Survey teams map the beds of reservoirs, ponds and slow rivers where a manned boat is too big and draws too much water. They need an unmanned survey boat that one person can carry to the bank and launch. It must run survey lines by itself or by radio, turn on the spot in a narrow channel, and log depth with position. It must also take two separate water samples, and come home when a quarter of the charge is left or the link is lost.

The teams run and mend their own boats. Weed, grit and grounding are daily events, so whatever wears, and the batteries, must be changed at the bank with hand tools.

The boat carries the teams' satellite receiver (166 mm across, 76 mm high, 0.55 kg, with a 5/8 inch, 11 threads an inch, survey socket). Each depth must belong to the receiver's position without a correction for heading. Samples go into the laboratory's waisted 1.5 litre bottles, 116 mm across.

| Need | Target or limit |
|---|---|
| Boats a year | 150 |
| Payload, samples included | 15 kg |
| Endurance | 3 h at a mean load of 250 W |
| Speed without payload | 2 m/s on survey, 3 m/s top |
| Size ready to run | 1.2 x 0.6 x 0.6 m at most |
| Mass ready to launch, without payload | 22 kg at most |
| Water it floats in, laden | 0.25 m deep |
| Sounding | 0.3 to 80 m, beam 7 degrees at most |
| Shocks on the road and aground | 3 g, equipment fitted |
| Damage | floats laden after any one puncture |
| Sealing of the hull | IP67 |

# The design

**What the bank and the water ask for**

The hard combination is 15 kg of payload, 250 mm of water and one pair of arms. A sum over the pieces of the boat ready to launch comes to 20 kg before cables, so I float the boat at 35 kg laden. The load cases are full thrust at rest, 3 g on everything that is carried, grounding, and one flooded end.

**One hull or two**

A catamaran is the obvious rival. Inside 600 mm, two hulls 200 mm wide and 1.1 m long give about 2 x 0.2 x 1.1 x 0.8 = 0.35 m² of waterplane, no more than a single hull does. They also need two sets of hatches, and they split battery from electronics. I choose one hull, 1,020 mm long and 520 mm wide, with a flat keel and 18 degree vee panels.

I estimate that it floats 85 mm deep light and 125 mm laden: 15 litres over 0.37 m² is 40 mm. Skegs and weed guards reach 64 mm below the keel, so the laden boat needs 189 mm of water. On level ground they touch before the propellers, transducer and keel do.

**Thrust, and turning on the spot**

One propeller with a rudder can't turn a boat without also driving it along. It would also have to give all the thrust, and at equal loading a single propeller needs √2 times the diameter, 110 mm in place of 78, which costs depth. Two ducted propellers, 270 mm apart, steer by their difference. With one ahead and one astern at an estimated 71 N each, they turn the boat with at most 71 x 0.27 = 19 N m, since the ducts are shaped for running ahead. The blade sections are alike ahead and astern, because either propeller may have to run in reverse.

At 3 m/s I estimate 39 N from each, 78 N in all, against 59 to 64 N of drag on the light boat. The propeller then takes 0.6 N m at 4,750 rpm, which is the motor's whole rating; its 1 N m peak is for short bursts.

The thrusters hang in two shallow pockets. At the shaft the plain vee bottom would be 92 mm above the ground line, and the pocket's roof is at 114. That saves 22 mm of draught and gives a level face to screw to.

**A motor that runs flooded**

A sealed shaft wears out its seal in grit, and then the motor drowns. I let the water in. The bought stator is coated and sits on a stainless tube. Two polymer bushes run in water, and a cup of ferritic stainless 430 carries the magnets and their flux. The propeller slips over the cup, with no gearbox between. Two holes through hub and cup flush the thrust face.

That face is the hard-worked spot: 39 N on a 12 mm flange with a 6 mm bore is 0.46 MPa, at about 2.2 m/s, and the 71 N at rest makes 0.84 MPa. Its life must be tested.

Thrust passes from base to nozzle to bracket to hull. At rest, 71 N acts 60 mm below the roof, and the two mount screws stand 124 mm apart: 71 x 60 / 124 = 34 N more on one of them.

**Shells for 150 boats a year**

Hand lay-up costs hours on each boat, and a mould for a metre-long injected shell is out of proportion to 150 a year. Both shells are formed from ASA sheet over one-sided tools and trimmed on a router. Forming asks for draft, generous radii and no undercuts, so hull and deck part at the widest line. That joint is level, with a flat 8 mm wide, 71 mm above the laden waterline.

The wall is nominally 3 mm. I expect about 1.8 mm just under the flange, and the first hull is to be sectioned there. Bulkheads and the aft frame are 4 mm ABS sheet with a 2 mm adhesive gap, which takes the scatter of formed shells.

The nozzle, at 300 a year, is injection moulded in glass-filled nylon. Propellers, thruster bases, nose cones and brackets are printed in PA12, because they need twisted or hollow shapes in small numbers. Backing plates, skegs and trays are laser-cut aluminium, and wet shafts and rods are stainless.

**Depth under the antenna, water into the bottles**

The transducer sits flush in the keel, plumb under the mast, so on a level boat heading drops out of the position. At 200 kHz the wavelength is 7.4 mm, and a 74 mm ceramic gives about 60 x 7.4 / 74 = 6 degrees.

A reversible peristaltic pump fills either bottle through its own valve, at 0.5 l/min or three minutes a bottle. The water rises in a stainless standpipe to 13 mm above the laden waterline before the first hose begins, so a slipped hose doesn't flood the level boat. The bottles stand in drained wells, held by foam lobes at the waist.

**Energy, heat and wiring**

Two 22.2 V, 23 Ah packs hold 1,021 Wh. Each measures 149 mm corner to corner before rounding, and so passes upright through a standard deck plate, 152 mm clear. They stand low on the centreline, under a keeper and a strap. The battery bay has its own relief vent for a failing cell.

The plastic hull insulates, so the speed controllers need a way out for an estimated 24 W. They lie on an aluminium plate on a box section, whose underside is wetted through a window in the keel. Fins in the closed bay would only warm its air.

Motor leads run low and to the sides, with signals above them. The compass sits on the fore bulkhead, away from the motors. Leads cross the main bulkhead through membrane grommets.

**Building it, and getting back in**

Thrusters are built on the bench, all but their propellers. Backing plates with closed nuts are bonded into the hull, then thrusters, bulkheads, shelves and the fore foam go in, and the equipped deck is bonded on for good. So whatever is changed inside later must pass an opening. The electronics plates, 216 x 144 mm, go through a 226 x 154 mm aft opening.

A propeller comes off astern after two screws. Guards and skegs unscrew from outside. A whole thruster also needs its two guards taken off and its leads unplugged under the aft lid.

**Check against the brief**

- Payload: 4 kg on each of three shelves and 3 kg of samples make 15 kg. Met for flotation by estimate. Loading is to be tried: each piece must pass a hatch, and the stern shelf is reached over the electronics. Fully loaded, the boat lies about half a degree down by the bow, since the packs stand well forward. With the stern shelf empty and both fore shelves full, it trims further by the bow.
- Endurance: not shown. By their rating, new packs have 2% to spare. Three hours at 250 W take 750 Wh, and with the quarter kept for coming home that asks for 750 / 0.75 = 1,000 of the 1,021 Wh. Two 17.5 Ah packs would hold 777 Wh and last only 2.3 h. Packs that have aged below 1,000 Wh fall short, and cold ones may. Before release the packs must grow, or you must say up to what age they owe the 3 h.
- Speed: to be tested. At top speed the drives alone draw about 32 A, or 710 W, which empties the packs in 86 minutes.
- Size: met, at about 1,070 mm with the carrying strap trailing, 520 mm wide and 545 mm high.
- Mass: to be weighed; the estimate is 20 kg, plus cables and the added foam. The only handle is at the stern, far from the balance point, so the boat is to come with a padded bag on shoulder and hip straps, which isn't in the model yet. It rides upright on the back, stern down, with payload, mast, whips and bottles out. The bag bears on the whole hull, so no fitting pulls on the thin shell. Carrying and launching by one person are to be tried.
- Depth of water: met by estimate, 189 mm.
- Sounding: the bought sounder covers 0.2 to 100 m at 6 degrees. Met by its rating for 80 m and the beam. Missed at 0.3 m: laden, the transducer has only 300 - 125 = 175 mm of water below it, so the sounder must be one with a shorter least range.
- Position: met on a level boat; antenna and transducer share one vertical axis. Missed without payload, at an estimated 2 degrees by the bow, where the beam's axis meets a bed 80 m down 80 x tan 2° = 2.8 m astern. Heavy parts must move aft, and the payload forward, until the boat lies level with and without it.
- Survey lines, logging, sampling, turning and coming home: to be tested afloat.
- Shocks: missed for full bottles, the rest to be tested. At 3 g the receiver puts 16 N on the mast, about 0.18 m above the deck: 2.9 N m on a section modulus of 577 mm³ is 5 MPa. A full bottle, 1.64 kg, pulls upwards with 48 N, but its foam lobes let go at about 40 N: missed, so it needs a strap or a firmer grip. The bonded joints are unproven.
- Damage: missed at one place. By estimate either end floats the laden boat, but a hole across the main bulkhead floods both, and the 8.8 litres of foam would then hold up only an unladen boat with 17.5 Ah packs. Foam must be added to bear the payload and the 23 Ah packs as well; how much, and where it leaves room for the payload, has to be worked out.
- Sealing: to be tested. Each hull gets a 3 kPa leak test, which is less than IP67's metre of water, so one boat must also lie at that depth for 30 minutes.
- Repair at the bank: met for propellers, guards, skegs, whole thrusters and batteries. The bushes wear too, but they are pressed in, so changing them alone is a bench job. The deck can't be lifted.
- Volume: the processes suit 150 a year; not costed.

One more weak spot is the wells' outlet. Its sill lies 131 mm above the keel, 6 mm above the laden waterline; 7 mm lower it would be under water, where a slipped hose lets the water in. Those 6 mm take 2.2 kg more, and the mass limit leaves only 2 kg for cables and added foam. The hose's highest point is about 4 mm below the wells' floors, of which the half degree by the bow takes 2 mm, so the wells drain slowly. That point lies 260 mm aft of the drains, so from about 1 degree by the bow the wells no longer drain dry. By estimate the boat lies 2 degrees down by the bow without payload, and 4 with only the stern shelf empty; the water left in the wells must then be mopped out ashore. Both points stay open: the outlet must rise well clear of the water, and the wells' floors far enough above it to drain at the worst trim. The outlet's axis is 16 mm higher than the drains under the wells, so some water will stand in the hose.

The model that follows doesn't have the added foam yet, nor the other changes named above. They hold up its release, because your brief isn't met without them.

design.py (build123d, millimetres) builds the pieces and their assembly, and ends with product, the parts list, where each made piece names the folder of its shop programs. Its other words: bodies: what moves as one, the first standing still; joins: how the copies of a body hold; joints: a tree, each at 0 in the pose drawn; holds_by: the pair that keeps a setting, or hand, or load; cables: drawn only; order: each copy with the way it comes from, and how far; show: about six seconds of the product at work; comes_out: pulls right out; in_place: wound, tied or threaded where it sits; carries: the load of its use; yearly: how many are made in a year; spec: the ratings, loads, sizes and flows of such a product; lead: screwed in along its way; drives: what moves each axis; tools: tool points with their payload; balances: it walks, flies, swims or balances. Part 1 of 4:

FILE: design.py
import functools
import math

from build123d import *

# x to starboard, y forward; skegs and weed guards stand on z = 0.

LENGTH, BEAM, HEIGHT = 1020, 520, 270
SKIN = 3  # nominal; the hull is formed keel up over a raised tool, which leaves its bottom the thickest part
KEEL_Z = 64
KNUCKLE_Z, DECK_Z, TOP_Z = KEEL_Z + 196, KEEL_Z + 256, KEEL_Z + HEIGHT
STERN_Y = -LENGTH / 2
KNUCKLE_LINE = [(243, STERN_Y), (255, -290), (BEAM / 2, -40), (253, 150), (225, 280), (165, 388), (76, 474), (0, LENGTH / 2)]
DECK_LINE = [(219, STERN_Y), (219, -290), (217, -40), (208, 140), (184, 255), (134, 348), (62, 424), (0, 458)]
FOOT_LINE = [(222, STERN_Y), (231, -290), (232, -40), (214, 105), (176, 195), (118, 268), (52, 320), (0, 340)]  # the sides run on down to the keel
KNUCKLE_CORNER, DECK_LIP, HULL_LIP = 8, 7, 11
DECK_AFT_Y, TRANSOM_RAKE = -448, 3
DECK_EDGE, HULL_EDGE, SEAT_EDGE, FLANGE_ROOT, FLANGE_CROWN, COAMING_DRAFT = 9, 9, 7, 4, 6, 20  # radii, and a draft in degrees, that a formed sheet takes
KEEL_HALF, KEEL_R, DEADRISE = 48, 40, 18
ROCKER_Y, ROCKER_R = 150, 390
TUNNEL_Z, TUNNEL_X, TUNNEL_DRAFT, TUNNEL_R = KEEL_Z + 50, 70, 5, 12
TUNNEL_KNEE_Y, TUNNEL_KNEE_R, TUNNEL_RAMP = -230, 60, 22
PAD_Y, PAD_L, PAD_W, PAD_Z = -294, 100, 36, DECK_Z + 9
WEDGE_X, WEDGE_Y, WEDGE_W, WEDGE_L, WEDGE_ANGLE, WEDGE_FRONT, WEDGE_DRAFT = 108, -8, 64, 50, 24, 35, 10
UNDER_DECK_Z, FLOOR_Z, ROOF_Z = DECK_Z - SKIN, KEEL_Z + SKIN, TUNNEL_Z + SKIN

# ---- Fasteners: A4 stainless
CLEAR = {3: 3.4, 4: 4.5, 5: 5.5}  # ISO 273
PITCH = {3: 0.5, 4: 0.7, 5: 0.8}
SINK = {3: 6.8, 4: 9}  # for ISO 10642
NUT = {4: (7, 3.2, 5), 5: (8, 4.7, 6.2)}  # across flats, plain height, height with the nylon ring
WASHER_D, WASHER_T = 9, 0.8  # ISO 7089 M4
TAPPING_D, TAPPING_PILOT, TAPPING_CLEAR, PILOT_DEPTH = 3.5, 2.7, 4, 16
INSERT_D, INSERT_L = 4, 4
FITTING_D, FITTING_HOLE, FITTING_NUT = 12, 12.2, (18, 5)  # M12 glands, sockets, vent and hose fittings; the sealing ring of each is drawn as part of its flange
LARGE_D, LARGE_HOLE, LARGE_NUT = 20, 20.5, (26, 6)  # M20 battery vent and skin fitting
GLUE_LINE, BOND_GAP = 0.2, 2  # the gap takes the scatter of the formed shells, and is filled with adhesive

# ---- Fore hatch: a 6 inch screw-in deck plate
HATCH_Y, HATCH_D, HATCH_FLANGE, HATCH_SEAT_D = 203, 190, 6, 202
HATCH_SEAT_Z = TOP_Z - HATCH_FLANGE
HATCH_SPIGOT, HATCH_DEPTH, HATCH_HOLE, HATCH_SCREWS_D, HATCH_SCREWS = 165, 20, 166, 178, 6
HATCH_THREAD, HATCH_CLEAR, HATCH_PITCH, HATCH_TURNS, THREAD_PLAY = 156, 152, 6, 2, 0.6  # a coarse thread that puts up with sand
PLUG_D, PLUG_T, PLUG_WALL = 166, 4, 3
SEAL_D, SEAL_CORD, SEAL_GROOVE = 161, 3, 2.1  # a face seal of greased sponge, squeezed 30% in the last sixth of a turn, which takes 2 N m
FINGER_X, FINGER_D, FINGER_DEPTH = 52, 26, 12

# ---- Aft lid
LID_Y, LID_W, LID_L, LID_T, LID_R = -302, 268, 196, 6, 10
LID_SEAT_Z = TOP_Z - LID_T
LID_GASKET, LID_GROOVE_W, LID_GROOVE_DEPTH = 5, 6, 3.2  # square closed-cell EPDM sponge, squeezed 36% when the lid seats
LID_RELIEF_W, LID_RELIEF = 5.8, 0.5  # the lid bears round its screws, clear of the coaming's formed edge
OPENING_W, OPENING_L, OPENING_R, FRAME_W, FRAME_T = 226, 154, 8, 17, 2
LID_SCREWS = [(x, y) for x in (-122, 0, 122) for y in (-86, 0, 86) if x or y]
CLINCH_HOLE, CLINCH_H, CLINCH_THREAD, STANDOFF_HOLE, STANDOFF_L = 5.4, 9.8, 8, 4.2, 8

# ---- Mast and satellite antenna
MAST_Y, MAST_D, MAST_WALL, MAST_L = -82, 22, 2, 133
PLATE_T, PLATE_W, PLATE_FORE, PLATE_AFT, WING_W, WING_L, PLATE_R = 3, 104, 110, -112, 176, 42, 8
PLATE_SCREWS = [(x, y) for x in (-38, 38) for y in (-100, 96)]
PLATE_GLAND, PLATE_VENT = (70, -90), (-22, -78)
PLATE_RELIEF = (0, 93)  # the battery bay's own vent, ahead of the main bulkhead
FOOT_D, FOOT_T, FOOT_BOSS, FOOT_H, FOOT_SCREWS_D, KNOB_Z = 60, 4, 38, 40, 50, 25
KNOB_D, KNOB_H, KNOB_HUB, KNOB_HUB_H, KNOB_STUD = 25, 16, 12, 8, 10  # DIN 6336
STUD_THREAD, STUD_PITCH, STUD_L, STUD_COLLAR, STUD_PLUG = 15.875, 25.4 / 11, 16, 9, 20  # 5/8-11 UNC survey thread
STUD_RELIEF_D, STUD_RELIEF = 12.6, 4
FOOT_Z = DECK_Z + PLATE_T
DISH_Z = FOOT_Z + FOOT_T + MAST_L + STUD_COLLAR
DISH_D, DISH_BASE_D, DISH_RIM, DISH_H, DISH_PLUG, DISH_PLUG_L = 166, 106, 38, 76, (-34, 26), 42

# ---- Whips, camera, stern fittings
WHIP_X, WHIP_Y, FORE_WHIP_Y, WHIP_L, SOCKET_H = 181, -313, 53, 178, 4
TNC_THREAD, TNC_PITCH, TNC_L = 11.1, 25.4 / 28, 10  # TNC, 7/16-28 UNEF
CAMERA_X, CAMERA_Y, CAMERA_Z, CAMERA_D, CAMERA_L, CAMERA_SCREWS = -68, 344, DECK_Z + 24, 44, 106, 22
CAMERA_BOSS = CAMERA_D / 2 + 2
BRACKET_T, BRACKET_W, BRACKET_FOOT, BRACKET_H, BRACKET_SCREW_X = 2, 40, 42, 36, 28
BOW_GLAND, BOW_EYE_Y = (22, 368), 402
HANDLE_SPAN, HANDLE_D, HANDLE_H, HANDLE_R, HANDLE_UP, HANDLE_TAP = 120, 10, 28, 13, 50, 13
HANDLE_FOOT_D, HANDLE_FOOT_T = 24, 3
BACKING_L, BACKING_W, BACKING_T, HANDLE_BACKING_T, EYE_BACKING = 156, 30, 2, 3, 40
STRAP_L, STRAP_W, STRAP_H, STRAP_T, STRAP_SWING, GRIP_L = 116, 52, 16, 5, 16, 60
STERN_FITTING_X, STERN_FITTING_UP, SWITCH_D, SWITCH_HOLE, SOCKET_PLATE, SOCKET_PLATE_T = 177, 48, 22, 22.5, 50, 1
SOCKET_D, SOCKET_TAIL, SOCKET_HOLE, SOCKET_DECK_HOLE, SOCKET_NUT = 16, 15, 16.2, 16.5, (19, 3)  # M12 A-coded socket, in an M16 x 1.5 panel thread
DRAIN_Z = KEEL_Z + 22

# ---- Water sampler
BOTTLE_X, BOTTLE_Y, BOTTLE_D, BOTTLE_H, CAP_D, CAP_H, NECK_D = 116, -88, 116, 184, 70, 24, 63
WELL_D, WELL_WALL, WELL_DEPTH, WELL_MOUTH, COLLAR_T = 140, 3, 115, 119, 4  # the floor lies above the laden waterline, and a bottle lifts out under the antenna
WELL_Z, WELL_BORE = UNDER_DECK_Z - WELL_DEPTH, WELL_D - 2 * WELL_WALL
WAIST_D, WAIST_H, WAIST_LOBES, WAIST_LOBE_W = 108, 6, 6, 24  # foam lobes snap into the bottle's waist, and let go at about 40 N
WAIST_Z = WELL_DEPTH - COLLAR_T - WAIST_H
# Both wells drain by hose to one skin fitting in the starboard side; its sill lies above the laden waterline, and away from the propellers' inflow
SCUPPER_X, SCUPPER_SKEW, SCUPPER_DROP, SCUPPER_BODY, SCUPPER_FLANGE = 60, 30, 13, 22, 28
SCUPPER_D, SCUPPER_BORE, TAIL_ROOT, TAIL_L, BARB_D, BARB_L = 16, 12, 12, 22, 17, 5  # tails for 16 mm hose
SCUPPER_HOSE, SCUPPER_BEND, SCUPPER_WAY_X, CLIP_W, CLIP_T = 20, 60, 120, 9, 0.6  # the hose passes between the electronics and the aft float
OUTLET_Y, OUTLET_Z, OUTLET_L = -355, KEEL_Z + 137, 14  # within reach of the aft lid
HOSE_UP = 26
PUMP_X, PUMP_Z, PUMP_TAILS, SENSOR_Z, VALVE_X, VALVE_Z = -28, KEEL_Z + 201, (14, 42), KEEL_Z + 148, 36, KEEL_Z + 185
INTAKE_X, INTAKE_HEAD, INTAKE_HEAD_T, INTAKE_L, INTAKE_BACKING = 24, 24, 2, 24, (32, 40)  # a through-hull with a thin head, on a backing plate
PIPE_D, PIPE_WALL, PIPE_GRIP, UNION_FLATS, UNION_NUT_H, UNION_THREAD = 6, 1, 7, 14, 14.5, 8  # ISO 8434-1 cutting ring unions, size 6L
ELBOW_Z, ELBOW_HALF = KEEL_Z + 138, 6  # the standpipe carries the sampler's first hose above the laden waterline
PIPE_FOOT, PIPE_TOP = KEEL_Z + INTAKE_L - PIPE_GRIP, ELBOW_Z - ELBOW_HALF
UNIT_FOOT_T, PUMP_FEET, VALVE_FEET = 4, [(-21, -24), (-21, 24)], [(-24, -18), (24, -18)]
SENSOR_FEET, COMPASS_FEET = [(-14, 0), (14, 0)], [(0, -19), (0, 19)]

# ---- Thrusters: z along the shaft, forward, from the nozzle's mouth
SHAFT_X, SHAFT_Z, THRUSTER_Y = 135, 54, -382
NOZZLE_BORE, NOZZLE_WALL, NOZZLE_L, NOZZLE_PAD, THROAT_Z = 80, 3.5, 54, 50, -45
PAD_SCREWS, PAD_MID, PAD_BOSS, MOUNT_SCREWS, MOUNT_L, MOUNT_W = 19, -30, 8, (43, -81), 144, 38
MOUNT_T, STRUT_L, STRUT_W, STRUT_H = 6, 60, 36, TUNNEL_Z - SHAFT_Z - NOZZLE_PAD
HUB_D, BASE_HALF, WEB_T, NOSE_L, NOSE_SCREW_X, NOSE_SEAT, LEAD_Y, LEAD_HOLE = 44, 6, 4, 30, 14, 15, 13, 6.5
ARM_T, ARM_KNEE_R, ARM_FOOT_W, ARM_FOOT_L, ARM_FOOT_R, ARM_TIP_R, ARM_SCREW_Z = 4, 25, 9, 13, 37, 43.5, -7.5
SPINNER_L, SPINNER_TIP, FLUSH_D, FLUSH_Y = 23, 10, 4, 11
CORE_PILOT, CORE_FLANGE, CORE_FLANGE_T, CORE_SHOULDER, CORE_L = 14, 36, 5, 15, 32
BUSH_BORE, BUSH_D, BUSH_L, BUSH_FLANGE, BUSH_T = 6, 8, 6, 12, 1
STATOR_D, STATOR_BORE, STATOR_L, STATOR_FRONT, AIR_GAP = 30, 12, 20, -10, 0.5
CUP_D, CUP_BORE, CUP_STEP, CUP_FRONT, CUP_FLOOR, CUP_END, PROP_SCREW_X = 39, 34, 32, -8, -35, -40, 12  # the wall carries the magnets' flux
SHAFT_D, SHAFT_FRONT, SHAFT_COLLAR, SHAFT_SEAT, SHAFT_PRESS, SHAFT_GROOVE, END_PLAY = 5.96, 14, 12, 5, 0.03, 5, 0.1
SET_COLLAR_D, SET_COLLAR_L, SET_COLLAR_Z = 12, 8, WEB_T + BUSH_T + 0.2  # DIN 705 A 6
PROP_D, PROP_PITCH, PROP_BLADES, PROP_FRONT, PROP_WALL, BLADE_Z, BLADE_EDGE = 78, 80, 3, -8, 3, -26, 1
BLADE_ROWS = [(17, 24, 3.4), (25, 30, 3), (33, 34, 2.4), (41, 28, 1.8)]  # radius, chord, thickness
SPINE_FORE, SPINE_AFT, SPINE_W, CROSSBAR_W, CROSSBAR_L = -244, -481, 66, 114, 20  # the backing plate on each roof
LEAD_GLAND = (SHAFT_X + 19, -316)
GUARD_D, GUARD_R, GUARD_X, GUARD_Y, GUARD_SPLAY = 6, 9, 16, -254, 8.5  # each pair spreads aft, so that the propeller passes between its legs
GUARD_REACH, GUARD_KNEE, GUARD_LEG, GUARD_SPAN, GUARD_FLAT = 22, 127, 196, 220, 14  # from the fore screw; both ends are flattened
SKEG_X, SKEG_Y, SKEG_T, SKEG_R, SKEG_L, SKEG_SOLE, SKEG_FLANGE, SKEG_ROOT = 84, 65, 3, 4, 140, 80, 44, 16
SKEG_SCREWS = [(x, y) for x in (-50, 50) for y in (17, 36)]  # along and across the flange

# ---- Structure, battery and payload
BULKHEAD_T, AFT_FRAME_Y, MAIN_BULKHEAD_Y, FORE_BULKHEAD_Y = 4, -166, -14, 316  # aft faces
BAY_Y = MAIN_BULKHEAD_Y + BULKHEAD_T + GLUE_LINE
KEEL_FOOT_X, KEEL_FOOT_W, PIP_X, PIP_W, LIMBER_R = 25, 30, 104, 16, 8
GROMMET_HOLE, GROMMET_WAYS, POWER_WAY, SIGNAL_WAY = 32, 16, (-22, KEEL_Z + 205), (22, KEEL_Z + 205)
HAND_HOLE = (0, KEEL_Z + 208, 130, 64)  # x, z, width, height; through it a hand reaches the nuts in the bow
FRAME_WINDOWS = [(0, KEEL_Z + 78, 110, 104), (27, UNDER_DECK_Z, 126, 76), (-155, KEEL_Z + 146, 104, 144), (155, KEEL_Z + 146, 104, 144)]
STRINGER_X, STRINGER_T, STRINGER_KNEE, STRINGER_TOE, CRADLE_Z = 35, 10, 200, 12, KEEL_Z + 24
BATTERY_W, BATTERY_L, BATTERY_H, BATTERY_Y, BATTERY_GAP = 112, 98, 122, 94, 0.8  # two cased packs; each passes the hatch upright
BATTERY_EDGE, BATTERY_LOOP, BATTERY_SOCKET = 4, (76, 30), (-32, -28)
CRADLE_T, CRADLE_LIP, CRADLE_PLAY, CRADLE_SCREWS, MAT_T = 2, 16, 0.8, (-70, 30), 5
SIDE_LIP, FORE_LIP_W, KEEPER_W, KEEPER_L = (-88, 52), 80, 40, 25
BELT_Y, BELT_W, BELT_T, BELT_SLOT, BELT_SPAN = 75, 25, 1.5, 4, 90
BATTERY_Z = CRADLE_Z + CRADLE_T + MAT_T
SHELF_X, SHELF_Z, SHELF_W, SHELF_L, SHELF_TAB = 137, KEEL_Z + 62, 150, 100, 30
STERN_SHELF_Y, STERN_SHELF_L = -443, 78
FOAM_T, SIDE_FOAM_Z, BOW_FOAM_Z = 90, KEEL_Z + 92, KEEL_Z + 116
SIDE_FOAM = [(72, 0), (122, 0), (184, -110), (210, -220), (72, -220)]  # from the fore bulkhead
BOW_FOAM_HALF, BOW_FOAM_L, BOW_FOAM_T = 120, 90, 60
AFT_FOAM_X, AFT_FOAM_Y, AFT_FOAM_T, AFT_FOAM_L, AFT_FOAM_H = 172, -230, 80, 124, 185  # with the other floats they would keep up a swamped boat without payload and with 17.5 Ah packs; the 23 Ah packs and the payload need more foam
COMPASS_X, COMPASS_Z = 100, KEEL_Z + 212
PROBE_SPOTS, PROBE_W, PROBE_L, PROBE_H = [(12, 38), (-20, -199)], 20, 28, 6  # one on each side of the main bulkhead

# ---- Electronics
COOLER_W, COOLER_WALL, COOLER_LAND, COOLER_WINDOW_R = 80, 3, 20, 10  # a box section, bolted over a window in the keel; 24 W leave the heat plate 30 K above the water
KEEL_SCREWS, CLAMP_T = [(x, y) for x in (-30, 30) for y in (-62, 0, 62)], 3  # M5, through a clamp frame under the keel
RIVET_HOLE, RIVET_HEAD, COOLER_BED, RIVET_L, RIVET_THREAD = 7, 10, 1, 19, 16  # the heads of the closed rivet nuts set the depth of the cooler's polyurethane bed
TRAY_W, TRAY_L, TRAY_R, HEAT_T, TRAY_T, HEAT_Z, POST_H = 216, 144, 8, 3, 3, FLOOR_Z + COOLER_BED + COOLER_W, 60
POSTS = [(x, y) for x in (-100, 100) for y in (-64, 64)]
COOLER_SCREWS, HEAD_HOLE = [(x, y) for x in (-32, 32) for y in (-64, 64)], 8
HEAT_TOP = HEAT_Z + HEAT_T
TRAY_TOP = HEAT_TOP + POST_H + TRAY_T
BOARD_T, BOARD_R, BOARD_HOLE, BOARD_INSET = 1.6, 3, 3.2, 5
POWER_BOARD, POWER_BOARD_Y, CONTROL_BOARD = (116, 92), 11, (100, 80)
XT60_PITCH = 7.2
POWER_PLUGS = {"aft battery": (-10, 38), "fore battery": (10, 38), "port": (-38, -38), "starboard": (38, -38), "switch": (-40, 39), "charge": (39, 39), "converter": (-9, -40), "sense": (8, -40)}
CONTROL_PLUGS = {"pump": (-33, 34), "valves": (-21, 34), "antenna": (-4, 34), "compass": (13, 34), "liquid": (24, 34), "bilge": (34, 34), "sounder": (-44, 12), "receiver": (-44, -12),
                 "video": (44, 21), "radio": (44, 3), "supply": (-32, -34), "drives": (-12, -34), "sense": (8, -34)}
# Bought units: width, length, height, spacing of the two M3 holes underneath, places on the plate, sockets on top
SPEED_CONTROLLER = (32, 76, 16, 60, [(-84, 0), (84, 0)], {"plus": (5, 12), "minus": (-5, 12), "pulse": (0, -28)})
CONVERTER = (52, 26, 20, 40, [(0, -55)], {"in": (-16, -7)})
SOUNDER = (44, 68, 26, 52, [(-80, 20)], {"transducer": (0, 24), "data": (-8, -12)})
RECEIVER = (40, 26, 13, 28, [(-80, -38)], {"data": (8, 0), "antenna": (-12, 0)})
DATA_RADIO = (44, 54, 16, 40, [(80, -26)], {"data": (0, 8), "antenna": (12, -12)})
VIDEO_LINK = (40, 42, 15, 30, [(80, 32)], {"data": (-8, -10), "antenna": (10, 12), "camera": (-8, 12)})
COMPASS_W, COMPASS_L, COMPASS_H = 40, 30, 12
TRANSDUCER_D, TRANSDUCER_H, TRANSDUCER_STEM, TRANSDUCER_GASKET, TRANSDUCER_GASKET_D = 78, 38, 16, 2, 26  # its ceramic's width sets the beam
POT_D, POT_BORE, POT_FLANGE, POT_FLANGE_T, POT_ROOF, POT_HOLE = 87, 79, 100, 4, 5, 17
POT_SEAT_ANGLE = 10  # the flange's underside is a cone: it seats on the rim of the hole, and adhesive fills the wedge out to where the vee rises
POT_DEPTH = TRANSDUCER_H + 0.8 * TRANSDUCER_GASKET

UP = (Align.CENTER, Align.CENTER, Align.MIN)
DOWN = (Align.CENTER, Align.CENTER, Align.MAX)
FLIP = Rot(180, 0, 0)
SIDES = (-1, 1)


def tan(degrees):
    return math.tan(math.radians(degrees))


def cos(degrees):
    return math.cos(math.radians(degrees))


def sin(degrees):
    return math.sin(math.radians(degrees))


def circle_of(diameter, count, start=0):
    return [(diameter / 2 * cos(start + 360 * k / count), diameter / 2 * sin(start + 360 * k / count)) for k in range(count)]


# ======================== Hull and deck ========================

def plan(line, inset=0, z=0):
    """Points and inward normals of a plan line, from the starboard quarter round the bow to the port quarter."""
    points = [Vector(x, y, z) for x, y in line + [(-x, y) for x, y in line[-2::-1]]]
    stations = [0]
    for a, b in zip(KNUCKLE_LINE + KNUCKLE_LINE[-2::-1], KNUCKLE_LINE[1:] + KNUCKLE_LINE[-2::-1]):
        stations.append(stations[-1] + math.dist(a, b))
    curve = Edge.make_spline(points, parameters=stations).geom_adaptor()
    steps = [stations[-1] * k / 60 for k in range(61)]
    inward = [Vector(0, 0, 1).cross(Vector(curve.DN(s, 1))).normalized() for s in steps]
    return [(Vector(curve.Value(s)) + n * inset, n) for s, n in zip(steps, inward)]


def ring(points):
    """The closed outline through these points, with a straight stern."""
    return Wire([Edge.make_spline(points, parameters=list(range(len(points)))), Edge.make_line(points[-1], points[0])])


def walls(low, high, depth):
    """The solid ruled between two plan lines, its sides taken in by depth."""
    leans = [math.hypot(1, (b - a).dot((n + m).normalized()) / (b.Z - a.Z)) for (a, n), (b, m) in zip(low, high)]
    return Solid.make_loft([ring([p + n * depth * k for (p, n), k in zip(line, leans)]) for line in (low, high)], ruled=True)


def creases(part, skip):
    """The edges of a part at which its faces aren't tangent."""
    rims = [(face, face.edges()) for face in part.faces()]
    pairs = [(edge, [face for face, edges in rims if edge in edges]) for edge in part.edges() if not skip(edge)]
    return [edge for edge, faces in pairs if len(faces) == 2 and faces[0].normal_at(edge @ 0.5).dot(faces[1].normal_at(edge @ 0.5)) < cos(2)]


def level(z):
    return lambda edge: abs((edge @ 0.2).Z - z) < 0.01 and abs((edge @ 0.7).Z - z) < 0.01


def bottom_z(x, depth=0):
    return KEEL_Z + (abs(x) - KEEL_HALF) * tan(DEADRISE) + depth / cos(DEADRISE)


def floor_z(y, gap=0):
    """The inside of the keel."""
    radius = ROCKER_R - SKIN - gap
    return KEEL_Z + ROCKER_R - math.sqrt(radius**2 - max(y - ROCKER_Y, 0) ** 2)


def on_bottom(x, y):
    """A place on a bottom panel; z points out into the water."""
    return Location(Plane((x, y, bottom_z(x)), x_dir=(0, 1, 0), z_dir=(math.copysign(sin(DEADRISE), x), 0, -cos(DEADRISE))))


def on_roof(x, y):
    """A place on the roof of a thruster's pocket; z points out into the water."""
    return Pos(x, y, TUNNEL_Z) * FLIP


def on_side(y, z):
    """A place on the starboard side, at the plan lines' station nearest to y; z points out into the water."""
    stations = zip(plan(FOOT_LINE, 0, KEEL_Z - 1), plan(KNUCKLE_LINE, HULL_LIP, KNUCKLE_Z))
    (low, n), (high, m) = min(stations, key=lambda pair: math.dist((pair[1][0].X, pair[1][0].Y), (BEAM / 2, y)))
    up = (z - low.Z) / (high.Z - low.Z)
    ahead = (n + (m - n) * up).cross(Vector(0, 0, 1))
    return Location(Plane(low + (high - low) * up, x_dir=ahead, z_dir=ahead.cross(high - low)))


TRANSOM = Plane((0, STERN_Y + HULL_LIP, KNUCKLE_Z), x_dir=(1, 0, 0), z_dir=(0, -cos(TRANSOM_RAKE), -sin(TRANSOM_RAKE)))
BEVEL_FOOT = Vector(0, STERN_Y + DECK_LIP, KNUCKLE_Z + SKIN)
BEVEL = Plane(BEVEL_FOOT, x_dir=(1, 0, 0), z_dir=Vector(1, 0, 0).cross(Vector(0, DECK_AFT_Y, DECK_Z) - BEVEL_FOOT))

# Places of the fittings; z points out of the boat
THRUSTERS = [Location(Plane((s * SHAFT_X, THRUSTER_Y, SHAFT_Z), x_dir=(-1, 0, 0), z_dir=(0, 1, 0))) for s in SIDES]
MOUNT_HOLES = [on_roof(s * SHAFT_X, THRUSTER_Y + z) for s in SIDES for z in MOUNT_SCREWS]
LEAD_GLANDS = [on_roof(s * LEAD_GLAND[0], LEAD_GLAND[1]) for s in SIDES]
GUARDS = [Pos(s * SHAFT_X + k * GUARD_X, GUARD_Y) * Rot(0, 0, k * GUARD_SPLAY) for s in SIDES for k in SIDES]
GUARD_FEET = [guard * on_roof(0, y) for guard in GUARDS for y in (0, -GUARD_SPAN)]
SKEGS = [on_bottom(s * SKEG_X, SKEG_Y) * Rot(0, 0, 90 - 90 * s) for s in SIDES]  # y points outboard
SKEG_HOLES = [skeg * Pos(p) for skeg in SKEGS for p in SKEG_SCREWS]
INTAKE = Pos(INTAKE_X, AFT_FRAME_Y - PUMP_TAILS[1], KEEL_Z) * FLIP
OUTLET = on_side(OUTLET_Y, OUTLET_Z)
KEEL_HOLES = [Pos(x, LID_Y + y, KEEL_Z) * FLIP for x, y in KEEL_SCREWS]
DRAIN = TRANSOM.location * Pos(0, DRAIN_Z - KNUCKLE_Z)
HULL_HOLES = [*[(p, CLEAR[4]) for p in MOUNT_HOLES + GUARD_FEET + SKEG_HOLES], *[(p, CLEAR[5]) for p in KEEL_HOLES],
              *[(p, FITTING_HOLE) for p in [*LEAD_GLANDS, INTAKE, DRAIN]], (OUTLET, LARGE_HOLE)]
SCUPPERS = [Pos(s * SCUPPER_X, BOTTLE_Y, WELL_Z - COLLAR_T - SCUPPER_DROP) * Rot(0, 0, -s * SCUPPER_SKEW) for s in SIDES]  # x points downstream
DOWNSTREAM, UPSTREAM = Rot(0, 90, 0), Rot(0, 0, 180) * Rot(0, 90, 0)
# z points along each tail from its root: the elbow's, the tee's two, and the skin fitting's
TAILS = [*[SCUPPERS[k] * turn * Pos(0, 0, TAIL_ROOT) for k, turn in ((0, DOWNSTREAM), (1, UPSTREAM), (1, DOWNSTREAM))], OUTLET * Pos(0, 0, -OUTLET_L) * FLIP * Rot(0, 0, -90)]
COOLER_WINDOW = (COOLER_W - 2 * COOLER_LAND, TRAY_L - 2 * COOLER_LAND, COOLER_WINDOW_R)

MAST = Pos(0, MAST_Y, DECK_Z)
FOOT_HOLES = circle_of(FOOT_SCREWS_D, 4, 45)
HATCH_HOLES = circle_of(HATCH_SCREWS_D, HATCH_SCREWS)
WHIPS = [Pos(-WHIP_X, WHIP_Y, PAD_Z), Pos(WHIP_X, WHIP_Y, PAD_Z), Pos(0, FORE_WHIP_Y, DECK_Z)]
HOSE_FITTINGS = [Pos(s * WEDGE_X, WEDGE_Y, DECK_Z) * Rot(WEDGE_ANGLE, 0, 0) * Pos(0, HOSE_UP) for s in SIDES]
CAMERA_BRACKET = Pos(CAMERA_X + CAMERA_BOSS, CAMERA_Y, DECK_Z)
BRACKET_HOLES = [CAMERA_BRACKET * Pos(BRACKET_SCREW_X, s * CAMERA_SCREWS / 2) for s in SIDES]
BOW_EYE = Pos(0, BOW_EYE_Y, DECK_Z)
HANDLE = BEVEL.location * Pos(0, HANDLE_UP)
HANDLE_FEET = [HANDLE * Pos(s * HANDLE_SPAN / 2, 0) for s in SIDES]
SWITCH, CHARGE_SOCKET = [BEVEL.location * Pos(s * STERN_FITTING_X, STERN_FITTING_UP) for s in SIDES]
DECK_HOLES = [*[(Pos(x, LID_Y + y, LID_SEAT_Z), CLEAR[4]) for x, y in LID_SCREWS], *[(Pos(x, HATCH_Y + y, HATCH_SEAT_Z), CLEAR[4]) for x, y in HATCH_HOLES],
              *[(MAST * Pos(p), CLEAR[4]) for p in FOOT_HOLES + PLATE_SCREWS], *[(p, CLEAR[4]) for p in BRACKET_HOLES], (BOW_EYE, CLEAR[5]),
              *[(p, FITTING_HOLE) for p in [*WHIPS, MAST * Pos(PLATE_GLAND), MAST * Pos(PLATE_VENT), Pos(*BOW_GLAND, DECK_Z)]], (MAST * Pos(PLATE_RELIEF), LARGE_HOLE)]
SLANT_HOLES = [*[(p, CLEAR[5]) for p in HANDLE_FEET], *[(p, FITTING_HOLE) for p in HOSE_FITTINGS], (CHARGE_SOCKET, SOCKET_DECK_HOLE), (SWITCH, SWITCH_HOLE)]


@functools.cache
def knuckle_outline():
    with BuildSketch() as outline:
        add(Face(ring([p for p, n in plan(KNUCKLE_LINE)])))
        fillet(outline.vertices(), KNUCKLE_CORNER)
    return outline.sketch


@functools.cache
def hull_body(depth):
    """The hull as one solid, up to the knuckle: its outside at depth 0, its inside at depth SKIN."""
    with BuildPart() as bottom:  # flat keel and vee panels, swept up toward the bow
        with BuildSketch(Plane((0, ROCKER_Y, KEEL_Z), (1, 0, 0), (0, -1, 0))) as vee:
            corner, wide = KEEL_HALF - depth * tan(DEADRISE / 2), BEAM / 2 + 20
            rise = depth + (wide - corner) * tan(DEADRISE)
            Polygon((-corner, depth), (corner, depth), (wide, rise), (wide, ROCKER_R - 10), (-wide, ROCKER_R - 10), (-wide, rise), align=None)
            fillet(vee.vertices().group_by(Axis.Y)[0], KEEL_R - depth)
        extrude(vee.sketch, LENGTH)
        revolve(vee.sketch, Axis((0, ROCKER_Y, KEEL_Z + ROCKER_R), (1, 0, 0)), 80)
    with BuildPart() as tunnel:
        with BuildSketch(Plane.YZ) as side:
            roof, knee, sole = TUNNEL_Z + depth, TUNNEL_KNEE_Y + depth * tan(TUNNEL_RAMP / 2), KEEL_Z - 34
            Polygon((STERN_Y - 20, sole), (knee + (roof - sole) / tan(TUNNEL_RAMP), sole), (knee, roof), (STERN_Y - 20, roof), align=None)
            fillet(side.vertices().group_by(Axis.Y)[-1].sort_by(Axis.X)[-1], TUNNEL_KNEE_R + depth)
        extrude(amount=BEAM / 2)
        with BuildSketch(Plane.XZ):
            low, high = [(TUNNEL_X - depth / cos(TUNNEL_DRAFT) - (TUNNEL_Z - z) * tan(TUNNEL_DRAFT), z) for z in (sole - 10, roof + 10)]
            Polygon(low, (BEAM, low[1]), (BEAM, high[1]), high, align=None)
        extrude(amount=LENGTH, mode=Mode.INTERSECT)
        fillet(creases(tunnel.part, lambda e: (e @ 0.5).Z < sole + 1 or (e @ 0.5).Y < STERN_Y - 19 or (e @ 0.5).X > BEAM / 2 - 1), TUNNEL_R + depth)
        mirror(about=Plane.YZ)
    with BuildPart() as body:
        add(walls(plan(FOOT_LINE, 0, KEEL_Z - 1), plan(KNUCKLE_LINE, HULL_LIP, KNUCKLE_Z), depth))
        add(bottom.part, mode=Mode.INTERSECT)
        split(bisect_by=TRANSOM.offset(-depth), keep=Keep.BOTTOM)
        add(tunnel.part, mode=Mode.SUBTRACT)
        fillet(creases(body.part, level(KNUCKLE_Z)), HULL_EDGE - depth)
    return body.part


def coaming(outline, top, depth):
    """A raised seat on the deck, with sloping sides and a rounded edge; outline(grow) draws its top."""
    foot = UNDER_DECK_Z - 2
    with BuildPart() as seat:
        for z in (foot, top - depth):
            with BuildSketch(Plane.XY.offset(z)):
                outline((top - z) * tan(COAMING_DRAFT) - depth / cos(COAMING_DRAFT))
        loft(ruled=True)
        fillet(seat.edges().group_by(Axis.Z)[-1], SEAT_EDGE - depth)
    return seat.part


@functools.cache
def deck_body(depth):
    """The deck as one solid, from the knuckle up: its outside at depth 0, its inside at depth SKIN."""
    foot, top = plan(KNUCKLE_LINE, DECK_LIP, KNUCKLE_Z + SKIN), plan(DECK_LINE, 0, DECK_Z)
    run_on = SKIN / (DECK_Z - KNUCKLE_Z - SKIN)
    peak = WEDGE_L * tan(WEDGE_ANGLE)
    with BuildPart() as wedge:  # carries a sample hose fitting
        with BuildSketch(Plane.YZ):
            Polygon((-12 / tan(WEDGE_ANGLE), -12), (WEDGE_L + (peak + 12) * tan(WEDGE_FRONT), -12), (WEDGE_L, peak), align=None)
            offset(amount=-depth, kind=Kind.INTERSECTION)
        extrude(amount=WEDGE_W, both=True)
        with BuildSketch(Plane.XZ):
            half = WEDGE_W / 2 - depth / cos(WEDGE_DRAFT)
            Polygon(*[(s * (half + (peak - z) * tan(WEDGE_DRAFT)), z) for s, z in ((-1, -6), (1, -6), (1, 30), (-1, 30))], align=None)
        extrude(amount=2 * WEDGE_L, both=True, mode=Mode.INTERSECT)
        fillet(creases(wedge.part, level(-6)), SEAT_EDGE - depth)
    hatch_seat = coaming(lambda grow: Circle(HATCH_SEAT_D / 2 + grow), HATCH_SEAT_Z, depth)
    lid_seat = coaming(lambda grow: RectangleRounded(LID_W + 2 * grow, LID_L + 2 * grow, LID_R + grow), LID_SEAT_Z, depth)
    whip_pad = coaming(lambda grow: SlotOverall(PAD_L + 2 * grow, PAD_W + 2 * grow, rotation=90), PAD_Z, depth)
    with BuildPart() as body:
        add(walls([(a + (a - b) * run_on, n) for (a, n), (b, m) in zip(foot, top)], top, depth))
        split(bisect_by=BEVEL.offset(-depth), keep=Keep.BOTTOM)
        if depth:
            split(bisect_by=Plane.XY.offset(DECK_Z - depth), keep=Keep.BOTTOM)
        fillet(creases(body.part, level(KNUCKLE_Z)), DECK_EDGE - depth)
        with Locations((0, HATCH_Y)):
            add(hatch_seat)
        with Locations((0, LID_Y)):
            add(lid_seat)
        with Locations((-WHIP_X, PAD_Y), (WHIP_X, PAD_Y)):
            add(whip_pad)
        with Locations((-WEDGE_X, WEDGE_Y, DECK_Z), (WEDGE_X, WEDGE_Y, DECK_Z)):
            add(wedge.part)
    return body.part


def flanged_hull(depth, margin):
    """The hull's body under a slab, with a radius between them."""
    body, root = hull_body(depth), KNUCKLE_Z - SKIN + depth
    with BuildPart() as flanged:
        add(body)
        with Locations((0, 0, root)):
            Box(BEAM + 2 * margin, LENGTH + 2 * margin, 20, align=UP)
        fillet(flanged.faces().filter_by(Plane.XY).sort_by(Axis.Z)[-2].inner_wires()[0].edges(), FLANGE_CROWN if depth else FLANGE_ROOT)
    return flanged.part


def make_hull():
    outside, inside, flange = flanged_hull(0, 10), flanged_hull(SKIN, 20), knuckle_outline()
    with BuildPart() as hull:
        with BuildSketch(Plane.XY.offset(KNUCKLE_Z)):
            add(flange)
        extrude(amount=-HEIGHT)
        add(outside, mode=Mode.INTERSECT)
        add(inside, mode=Mode.SUBTRACT)
        for d in {d for p, d in HULL_HOLES}:
            with Locations(*[p for p, size in HULL_HOLES if size == d]):
                Cylinder(d / 2, 4 * SKIN, mode=Mode.SUBTRACT)
        with Locations((0, MAST_Y, KEEL_Z)):  # the transducer lies plumb under the satellite antenna
            Cylinder(POT_D / 2 + GLUE_LINE, 4 * SKIN, mode=Mode.SUBTRACT)
        with BuildSketch(Plane.XY.offset(KEEL_Z - 1)):  # the keel cooler's window
            with Locations((0, LID_Y)):
                RectangleRounded(*COOLER_WINDOW)
        extrude(amount=2 * SKIN, mode=Mode.SUBTRACT)
    return hull.part


def make_deck():
    outside, inside, flange = deck_body(0), deck_body(SKIN), knuckle_outline()
    with BuildPart() as deck:
        add(outside)
        with BuildSketch(Plane.XY.offset(KNUCKLE_Z)):
            add(flange)
        extrude(amount=SKIN)
        add(inside, mode=Mode.SUBTRACT)
        with BuildSketch(Plane.XY.offset(UNDER_DECK_Z - 1)):
            with Locations((0, LID_Y)):
                RectangleRounded(OPENING_W, OPENING_L, OPENING_R)
            with Locations((0, HATCH_Y)):
                Circle(HATCH_HOLE / 2)
            with Locations((-BOTTLE_X, BOTTLE_Y), (BOTTLE_X, BOTTLE_Y)):
                Circle(WELL_MOUTH / 2)
        extrude(amount=TOP_Z - UNDER_DECK_Z, mode=Mode.SUBTRACT)
        for d in {d for p, d in DECK_HOLES + SLANT_HOLES}:
            with Locations(*[p for p, size in DECK_HOLES + SLANT_HOLES if size == d]):
                Cylinder(d / 2, 3 * SKIN, mode=Mode.SUBTRACT)
    return deck.part


# ======================== Structure ========================

def frame_line(y):
    """A bulkhead's outline at a station, as a sketch of x and z. It keeps the bond gap from both shells, stands on two feet, and two pips under the flat of the deck gauge the gap there."""
    station = Plane.XZ.offset(-y)
    shells = [station.to_local_coords(section(body(SKIN + BOND_GAP), section_by=station, mode=Mode.PRIVATE)).face() for body in (hull_body, deck_body)]
    with BuildSketch() as line:
        add(shells[1])
        Rectangle(shells[0].bounding_box().size.X - 2 * GLUE_LINE, 2 * TOP_Z, mode=Mode.INTERSECT)
        add(shells[0])
        with Locations(*[(s * KEEL_FOOT_X, floor_z(y)) for s in SIDES]):
            Rectangle(KEEL_FOOT_W, 2 * BOND_GAP, align=(Align.CENTER, Align.MIN))
        with Locations(*[(s * PIP_X, UNDER_DECK_Z) for s in SIDES]):
            Rectangle(PIP_W, 2 * BOND_GAP, align=(Align.CENTER, Align.MAX))
    return line.sketch


FRAME_UNITS = [((PUMP_X, PUMP_Z), PUMP_FEET), ((VALVE_X, VALVE_Z), VALVE_FEET), ((PUMP_X, SENSOR_Z), SENSOR_FEET)]
FRAME_HOLES = [(a + x, b + y) for (a, b), holes in FRAME_UNITS for x, y in holes]
COMPASS_HOLES = [(COMPASS_X + x, COMPASS_Z + y) for x, y in COMPASS_FEET]


def bulkhead(station, windows, *holes):
    """windows are (x, z, width, height), holes (diameter, places)."""
    outline = frame_line(station)
    with BuildPart() as plate:
        with BuildSketch():
            add(outline)
            for x, z, width, height in windows:
                with Locations((x, z)):
                    RectangleRounded(width, height, min(width, height) / 6, mode=Mode.SUBTRACT)
            for d, places in holes:
                with Locations(*places):
                    Circle(d / 2, mode=Mode.SUBTRACT)
        extrude(amount=BULKHEAD_T)
    return plate.part


def make_main_bulkhead():  # watertight: with either end flooded, the other floats the laden boat
    return bulkhead(MAIN_BULKHEAD_Y + BULKHEAD_T, [], (GROMMET_HOLE, [POWER_WAY, SIGNAL_WAY]))


def make_fore_bulkhead():
    return bulkhead(FORE_BULKHEAD_Y + BULKHEAD_T, [HAND_HOLE], (INSERT_D, COMPASS_HOLES))


def make_aft_frame():  # ribs the bottom and the deck at the mast, and carries the sampler within reach of the aft lid; bilge water runs under it
    return bulkhead(AFT_FRAME_Y, FRAME_WINDOWS, (INSERT_D, FRAME_HOLES), (2 * LIMBER_R, [(0, FLOOR_Z + BOND_GAP)]))


def pilot_holes(places, z):
    """Pilot holes for tapping screws, down into an edge that lies at sketch height z."""
    with BuildPart() as pilots:
        with Locations(*[Pos(x, z, STRINGER_T / 2) * Rot(90, 0, 0) for x in places]):
            Cylinder(TAPPING_PILOT / 2, PILOT_DEPTH, align=UP)
    return pilots.part


def make_stringer():  # drawn in y and z of the boat; it spaces the two bulkheads
    end, sole = FORE_BULKHEAD_Y - GLUE_LINE, FLOOR_Z + GLUE_LINE
    toe = (end, floor_z(end, GLUE_LINE))
    pilots = pilot_holes([BATTERY_Y + y for y in CRADLE_SCREWS], CRADLE_Z)
    with BuildPart() as stringer:
        with BuildSketch():
            with BuildLine():
                Polyline(toe, (end, toe[1] + STRINGER_TOE), (STRINGER_KNEE, CRADLE_Z), (BAY_Y, CRADLE_Z), (BAY_Y, sole), (ROCKER_Y, sole))
                RadiusArc((ROCKER_Y, sole), toe, SKIN + GLUE_LINE - ROCKER_R)
            make_face()
            with Locations((BATTERY_Y + BELT_Y, CRADLE_Z)):  # a way for the battery strap
                RectangleRounded(BELT_W + 7, 2 * BELT_SLOT, 2, mode=Mode.SUBTRACT)
            with Locations((BAY_Y, sole)):  # and one for bilge water
                Circle(LIMBER_R, mode=Mode.SUBTRACT)
        extrude(amount=STRINGER_T)
        add(pilots, mode=Mode.SUBTRACT)
    return stringer.part


def make_keel_cooler():  # z = 0 is its top, on which the heat plate lies in thermal paste
    with BuildPart() as cooler:
        with BuildSketch(Plane.XZ):
            with Locations((0, -COOLER_W / 2)):
                Rectangle(COOLER_W, COOLER_W)
                Rectangle(COOLER_W - 2 * COOLER_WALL, COOLER_W - 2 * COOLER_WALL, mode=Mode.SUBTRACT)
        extrude(amount=TRAY_L / 2, both=True)
        with Locations(*COOLER_SCREWS):  # M4
            Hole(4 / 2, COOLER_WALL)
        with Locations(*unit_holes(CONVERTER)):  # room for the heads of the converter's screws
            Hole(HEAD_HOLE / 2, COOLER_WALL)
        with Locations(*[Pos(x, y, -COOLER_W) * FLIP for x, y in KEEL_SCREWS]):
            Hole(RIVET_HOLE / 2, COOLER_WALL)
    return cooler.part


def round_window(hole, thickness):  # a flat frame round the cooler's window
    with BuildPart() as frame:
        with BuildSketch():
            RectangleRounded(COOLER_W, TRAY_L, COOLER_WINDOW_R)
            RectangleRounded(*COOLER_WINDOW, mode=Mode.SUBTRACT)
            with Locations(*KEEL_SCREWS):
                Circle(hole / 2, mode=Mode.SUBTRACT)
        extrude(amount=thickness)
    return frame.part


def make_cooler_clamp():  # under the keel; the skin round the window is clamped between it and the cooler
    return round_window(CLEAR[5], CLAMP_T)


def make_cooler_bed():  # the sealant, as the cooler spreads it when its rivet nuts seat on the skin
    return round_window(RIVET_HEAD, COOLER_BED)


def make_side_float():
    inner, fore, middle, aft, corner = SIDE_FOAM
    with BuildPart() as block:
        with BuildSketch():
            with BuildLine():
                Polyline(aft, corner, inner, fore)
                ThreePointArc(fore, middle, aft)
            make_face()
        extrude(amount=FOAM_T)
    return block.part


def make_bow_float():
    with BuildPart() as block:
        with BuildSketch():
            with BuildLine():
                Line((-BOW_FOAM_HALF, 0), (BOW_FOAM_HALF, 0))
                ThreePointArc((BOW_FOAM_HALF, 0), (0, BOW_FOAM_L), (-BOW_FOAM_HALF, 0))
            make_face()
        extrude(amount=BOW_FOAM_T)
    return block.part


def make_aft_float():
    with BuildPart() as block:
        with BuildSketch():
            RectangleRounded(AFT_FOAM_L, AFT_FOAM_H, 10, align=(Align.CENTER, Align.MAX))
        extrude(amount=AFT_FOAM_T)
    return block.part


SKEG_DEPTH = bottom_z(SKEG_X)
SKEG_BACKING_L, SKEG_BACKING_Y = 2 * (SKEG_Y - BAY_Y), sum(y for x, y in SKEG_SCREWS) / len(SKEG_SCREWS)


def skeg_fin():
    """The fin's outline, from the heel of its bend down to the sole."""
    with BuildSketch() as fin:
        Polygon(*[(s * length / 2, depth) for s in SIDES for length, depth in ((SKEG_L, 0), (SKEG_L, SKEG_ROOT), (SKEG_SOLE, SKEG_DEPTH))[::-s]], align=None)
        fillet(fin.vertices().group_by(Axis.Y)[-1], 12)
    return fin.sketch


def make_skeg():
    """z = 0 lies on the bottom panel, and the fin stands plumb. It keeps the transducer and the cooler off the ground, and is changed from outside"""
    down, heel, fin = Vector(-sin(DEADRISE), cos(DEADRISE)), Vector(SKEG_T * tan(45 - DEADRISE / 2), SKEG_T), skeg_fin()
    with BuildPart() as skeg:
        with BuildSketch(Plane.YZ) as angle:
            Polygon((0, 0), (SKEG_FLANGE, 0), (SKEG_FLANGE, SKEG_T), heel, heel + down * SKEG_DEPTH, down * (SKEG_DEPTH + SKEG_T), align=None)
            fillet(angle.vertices().sort_by_distance(heel)[0], SKEG_R)
            fillet(angle.vertices().sort_by_distance((0, 0))[0], SKEG_R + SKEG_T)
        extrude(amount=SKEG_L / 2, both=True)
        fillet(skeg.edges().filter_by(Axis.Z).group_by(Axis.Y)[-1], 6)
        with BuildSketch(Plane(origin=(0, 0, 0), x_dir=(1, 0, 0), z_dir=(0, -cos(DEADRISE), -sin(DEADRISE)))):
            add(fin)
            Rectangle(SKEG_L, 2 * SKEG_ROOT)
        extrude(amount=2 * SKEG_FLANGE, both=True, mode=Mode.INTERSECT)
        with Locations(*SKEG_SCREWS):
            Hole(CLEAR[4] / 2)
    return skeg.part


def make_skeg_backing():  # its aft end is the main bulkhead's stop
    return plate(SKEG_BACKING_L, SKEG_FLANGE, 6, BACKING_T, (CLINCH_HOLE, [(x, y - SKEG_BACKING_Y) for x, y in SKEG_SCREWS]))


CRADLE_HOLES = [(s * STRINGER_X, y) for s in SIDES for y in CRADLE_SCREWS]
CRADLE_X, CRADLE_Y = BATTERY_W / 2 + CRADLE_PLAY, BATTERY_L + BATTERY_GAP / 2 + CRADLE_PLAY  # inside the lips
KEEPER_H = 2 * CRADLE_T + MAT_T + BATTERY_H + CRADLE_PLAY


def make_battery_tray():
    """A pan with three lips. The aft pack slides under the keeper, and the strapped fore pack shuts it in"""
    t, x, y = CRADLE_T / 2, CRADLE_X + CRADLE_T / 2, CRADLE_Y + CRADLE_T / 2
    strips = [(Plane.XZ.offset(-sum(SIDE_LIP) / 2), SIDE_LIP[1] - SIDE_LIP[0], [(-x, CRADLE_LIP), (-x, t), (x, t), (x, CRADLE_LIP)]),
              (Plane.YZ, FORE_LIP_W, [(0, t), (y, t), (y, CRADLE_LIP)]),
              (Plane.YZ, KEEPER_W, [(0, t), (-y, t), (-y, KEEPER_H - t), (KEEPER_L - CRADLE_Y, KEEPER_H - t)])]
    with BuildPart() as tray:
        Box(2 * (CRADLE_X - CRADLE_T), 2 * (CRADLE_Y - CRADLE_T), CRADLE_T, align=UP)
        for plane, width, corners in strips:
            with BuildSketch(plane):
                with BuildLine():
                    FilletPolyline(*corners, radius=3 * t)
                trace(line_width=CRADLE_T)
            extrude(amount=width / 2, both=True)
        with Locations(*CRADLE_HOLES):
            Hole(TAPPING_CLEAR / 2)
    return tray.part


def make_battery_mat():
    return plate(2 * (CRADLE_X - CRADLE_T), 2 * (CRADLE_Y - CRADLE_T), 5, MAT_T, (10, CRADLE_HOLES))


def make_payload_shelf():
    with BuildPart() as shelf:
        with BuildSketch():
            RectangleRounded(SHELF_W, SHELF_L, 4)
            with Locations((0, -SHELF_L / 2), (0, SHELF_L / 2)):  # for the knees' tabs
                Rectangle(SHELF_TAB + 2 * GLUE_LINE, 2 * BULKHEAD_T, mode=Mode.SUBTRACT)
            with Locations((-BELT_SPAN / 2, 0), (BELT_SPAN / 2, 0)):
                SlotOverall(BELT_W + 6, BELT_SLOT, rotation=90, mode=Mode.SUBTRACT)
        extrude(amount=BULKHEAD_T)
    return shelf.part


def make_stern_shelf():  # bridges the pockets' roofs, between the thrusters' backing plates
    with BuildPart() as shelf:
        with BuildSketch():
            RectangleRounded(2 * (SHAFT_X - BOND_GAP) - SPINE_W, STERN_SHELF_L, 4)
            with Locations(*[(s * SHAFT_X, SPINE_AFT - STERN_SHELF_Y) for s in SIDES]):
                RectangleRounded(CROSSBAR_W + 2 * BOND_GAP, 2 * (CROSSBAR_L + BOND_GAP), 4, mode=Mode.SUBTRACT)
            with Locations((-BELT_SPAN / 2, 0), (BELT_SPAN / 2, 0)):
                SlotOverall(BELT_W + 6, BELT_SLOT, rotation=90, mode=Mode.SUBTRACT)
        extrude(amount=BULKHEAD_T)
    return shelf.part

def make_shelf_knee():  # drawn in x and z of the boat; its notch fits over the skeg's backing plate
    inner, outer = SHELF_X - SHELF_W / 2 + 4, SHELF_X + SHELF_W / 2 - 6
    with BuildPart() as knee:
        with BuildSketch():
            Polygon(*[(x, bottom_z(x, SKIN + GLUE_LINE / 2)) for x in (inner, outer)], (outer, SHELF_Z), (inner, SHELF_Z), align=None)
            with Locations((SHELF_X, SHELF_Z)):
                Rectangle(SHELF_TAB, 2 * BULKHEAD_T)
            with Locations(Pos(SKEG_X, SKEG_DEPTH) * Rot(0, 0, DEADRISE) * Pos(SKEG_BACKING_Y, 0)):
                Rectangle(SKEG_FLANGE + 2, 2 * (SKIN + BACKING_T + 0.5), mode=Mode.SUBTRACT)
        extrude(amount=BULKHEAD_T)
    return knee.part


def unit_holes(*units):
    """The screw holes of bought units on their plate: two along each one's longer side."""
    return [(x + s * span / 2 * (w > l), y + s * span / 2 * (w <= l)) for w, l, h, span, places, sockets in units for x, y in places for s in SIDES]


def board_holes(size, y=0):
    return [(s * (size[0] / 2 - BOARD_INSET), y + k * (size[1] / 2 - BOARD_INSET)) for s in SIDES for k in SIDES]


HEAT_UNITS, TRAY_UNITS = unit_holes(SPEED_CONTROLLER, CONVERTER), unit_holes(SOUNDER, RECEIVER, DATA_RADIO, VIDEO_LINK)
POWER_HOLES, CONTROL_HOLES = board_holes(POWER_BOARD, POWER_BOARD_Y), board_holes(CONTROL_BOARD)


def plate(width, length, corner, thickness, *holes):
    """A flat plate with round corners; holes are (diameter, places)."""
    with BuildPart() as flat:
        with BuildSketch():
            RectangleRounded(width, length, corner)
            for d, places in holes:
                with Locations(*places):
                    Circle(d / 2, mode=Mode.SUBTRACT)
        extrude(amount=thickness)
    return flat.part


def flat_ring(outside, inside, thickness, *holes):
    with BuildPart() as flat:
        with BuildSketch():
            Circle(outside / 2)
            for d, places in [(inside, [(0, 0)]), *holes] if inside else holes:
                with Locations(*places):
                    Circle(d / 2, mode=Mode.SUBTRACT)
        extrude(amount=thickness)
    return flat.part


def make_heat_plate():
    return plate(TRAY_W, TRAY_L, TRAY_R, HEAT_T, (CLEAR[3], POSTS + HEAT_UNITS), (STANDOFF_HOLE, POWER_HOLES), (CLEAR[4], COOLER_SCREWS))


def make_electronics_tray():
    return plate(TRAY_W, TRAY_L, TRAY_R, TRAY_T, (CLEAR[3], POSTS + TRAY_UNITS), (STANDOFF_HOLE, CONTROL_HOLES))


def make_power_board():
    return plate(*POWER_BOARD, BOARD_R, BOARD_T, (BOARD_HOLE, board_holes(POWER_BOARD)))


def make_control_board():
    return plate(*CONTROL_BOARD, BOARD_R, BOARD_T, (BOARD_HOLE, CONTROL_HOLES))


def turned(*outline):
    """A solid of revolution about z, from its half section as (diameter, z)."""
    with BuildPart() as piece:
        with BuildSketch(Plane.XZ):
            Polygon(*[(d / 2, z) for d, z in outline], align=None)
        revolve(axis=Axis.Z)
    return piece.part


POT_SEAT_RISE = (POT_FLANGE - POT_D) / 2 * tan(POT_SEAT_ANGLE)


def make_transducer_well():  # its mouth is flush with the keel
    top = POT_DEPTH + POT_ROOF
    return turned((POT_BORE + 1, 0), (POT_D - 1, 0), (POT_D, 0.5), (POT_D, SKIN), (POT_FLANGE, SKIN + POT_SEAT_RISE), (POT_FLANGE, SKIN + POT_FLANGE_T), (POT_D, SKIN + POT_FLANGE_T),
                  (POT_D, top - 1), (POT_D - 2, top), (POT_HOLE, top), (POT_HOLE, POT_DEPTH), (POT_BORE, POT_DEPTH), (POT_BORE, 0.5))


def make_transducer_gasket():
    return flat_ring(TRANSDUCER_GASKET_D, POT_HOLE, TRANSDUCER_GASKET)


# ======================== Aft lid ========================

def round_opening(grow):
    """The aft opening's outline, grown all round."""
    return OPENING_W + 2 * grow, OPENING_L + 2 * grow, OPENING_R + grow


def make_aft_lid():
    with BuildPart() as lid:
        with BuildSketch():
            RectangleRounded(LID_W, LID_L, LID_R)
        extrude(amount=LID_T)
        with BuildSketch():  # the gasket's groove, inside the screws
            RectangleRounded(*round_opening((LID_GASKET + LID_GROOVE_W) / 2))
            RectangleRounded(*round_opening((LID_GASKET - LID_GROOVE_W) / 2), mode=Mode.SUBTRACT)
        extrude(amount=LID_GROOVE_DEPTH, mode=Mode.SUBTRACT)
        with BuildSketch():
            Rectangle(2 * LID_W, 2 * LID_L)
            RectangleRounded(LID_W - 2 * LID_RELIEF_W, LID_L - 2 * LID_RELIEF_W, LID_R - LID_RELIEF_W, mode=Mode.SUBTRACT)
        extrude(amount=LID_RELIEF, mode=Mode.SUBTRACT)
        with Locations(*[(x, y, LID_T) for x, y in LID_SCREWS]):
            CounterSinkHole(CLEAR[4] / 2, SINK[4] / 2, LID_T, 90)
    return lid.part


def make_lid_gasket():  # at its free thickness, of which the groove's floor and the coaming each take 0.9
    with BuildPart() as gasket:
        with BuildSketch():
            RectangleRounded(*round_opening(LID_GASKET))
            RectangleRounded(*round_opening(0), mode=Mode.SUBTRACT)
        extrude(amount=LID_GASKET)
    return gasket.part


def make_nut_frame():
    with BuildPart() as frame:
        with BuildSketch():
            RectangleRounded(*round_opening(FRAME_W)[:2], OPENING_R)
            RectangleRounded(*round_opening(0), mode=Mode.SUBTRACT)
            with Locations(*LID_SCREWS):
                Circle(CLINCH_HOLE / 2, mode=Mode.SUBTRACT)
        extrude(amount=FRAME_T)
    return frame.part


# ======================== Deck fittings ========================

def make_mast_plate():
    with BuildPart() as mast_plate:
        with BuildSketch() as outline:
            with Locations((0, PLATE_AFT)):
                Rectangle(PLATE_W, PLATE_FORE - PLATE_AFT, align=(Align.CENTER, Align.MIN))
                Rectangle(WING_W, WING_L, align=(Align.CENTER, Align.MIN))
            fillet(outline.vertices(), PLATE_R)
            with Locations(*FOOT_HOLES, *PLATE_SCREWS):
                Circle(CLEAR[4] / 2, mode=Mode.SUBTRACT)
            with Locations(PLATE_GLAND, PLATE_VENT):
                Circle(FITTING_HOLE / 2, mode=Mode.SUBTRACT)
            with Locations(PLATE_RELIEF):
                Circle(LARGE_HOLE / 2, mode=Mode.SUBTRACT)
        extrude(amount=PLATE_T)
    return mast_plate.part


FOOT_BORE = MAST_D + 0.2


def make_mast_foot():
    body = turned((0, 0), (FOOT_D, 0), (FOOT_D, FOOT_T - 0.5), (FOOT_D - 1, FOOT_T), (FOOT_BOSS + 3, FOOT_T), (FOOT_BOSS, FOOT_T + 1.5), (FOOT_BOSS, FOOT_H - 2),
                  (FOOT_BOSS - 4, FOOT_H), (FOOT_BORE + 1, FOOT_H), (FOOT_BORE, FOOT_H - 0.5), (FOOT_BORE, FOOT_T), (0, FOOT_T))
    with BuildPart() as foot:
        add(body)
        with Locations(*FOOT_HOLES):
            Hole(CLEAR[4] / 2)
        with Locations(Pos(0, 0, KNOB_Z) * Rot(0, -90, 0)):  # M5 for the clamp knob
            Cylinder(5 / 2, FOOT_BOSS, align=UP, mode=Mode.SUBTRACT)
    return foot.part


def make_mast_tube():
    return flat_ring(MAST_D, MAST_D - 2 * MAST_WALL, MAST_L)


STUD_PLUG_D = MAST_D - 2 * MAST_WALL - GLUE_LINE


def make_mast_stud():
    top = STUD_COLLAR + STUD_L
    return turned((0, -STUD_PLUG), (STUD_PLUG_D - 2, -STUD_PLUG), (STUD_PLUG_D, 1 - STUD_PLUG), (STUD_PLUG_D, 0), (MAST_D, 0), (MAST_D, STUD_COLLAR), (STUD_RELIEF_D, STUD_COLLAR),
                  (STUD_RELIEF_D, STUD_COLLAR + STUD_RELIEF), (STUD_THREAD, STUD_COLLAR + STUD_RELIEF), (STUD_THREAD, top - 1.5), (STUD_THREAD - 3, top), (0, top))


def make_camera_bracket():
    with BuildPart() as bracket:
        with BuildSketch(Plane.XZ) as angle:
            Polygon((0, 0), (BRACKET_FOOT, 0), (BRACKET_FOOT, BRACKET_T), (BRACKET_T, BRACKET_T), (BRACKET_T, BRACKET_H), (0, BRACKET_H), align=None)
            fillet(angle.vertices().sort_by_distance((BRACKET_T, BRACKET_T))[0], BRACKET_T)
            fillet(angle.vertices().sort_by_distance((0, 0))[0], 2 * BRACKET_T)
        extrude(amount=BRACKET_W / 2, both=True)
        fillet(bracket.edges().filter_by(Axis.Z).group_by(Axis.X)[-1] + bracket.edges().filter_by(Axis.X).group_by(Axis.Z)[-1], 5)
        for s in SIDES:
            with Locations((BRACKET_SCREW_X, s * CAMERA_SCREWS / 2), Pos(0, s * CAMERA_SCREWS / 2, CAMERA_Z - DECK_Z) * Rot(0, 90, 0)):
                Hole(CLEAR[4] / 2, 2 * BRACKET_T)
    return bracket.part


def bent_rod(corners, d, radius, bore=0):
    with BuildPart() as rod:
        with BuildLine() as path:
            FilletPolyline(*corners, radius=radius)
        with BuildSketch(Plane(corners[0], z_dir=Vector(corners[1]) - Vector(corners[0]))):
            Circle(d / 2)
            if bore:
                Circle(bore / 2, mode=Mode.SUBTRACT)
        sweep(path=path.line)
    return rod.part
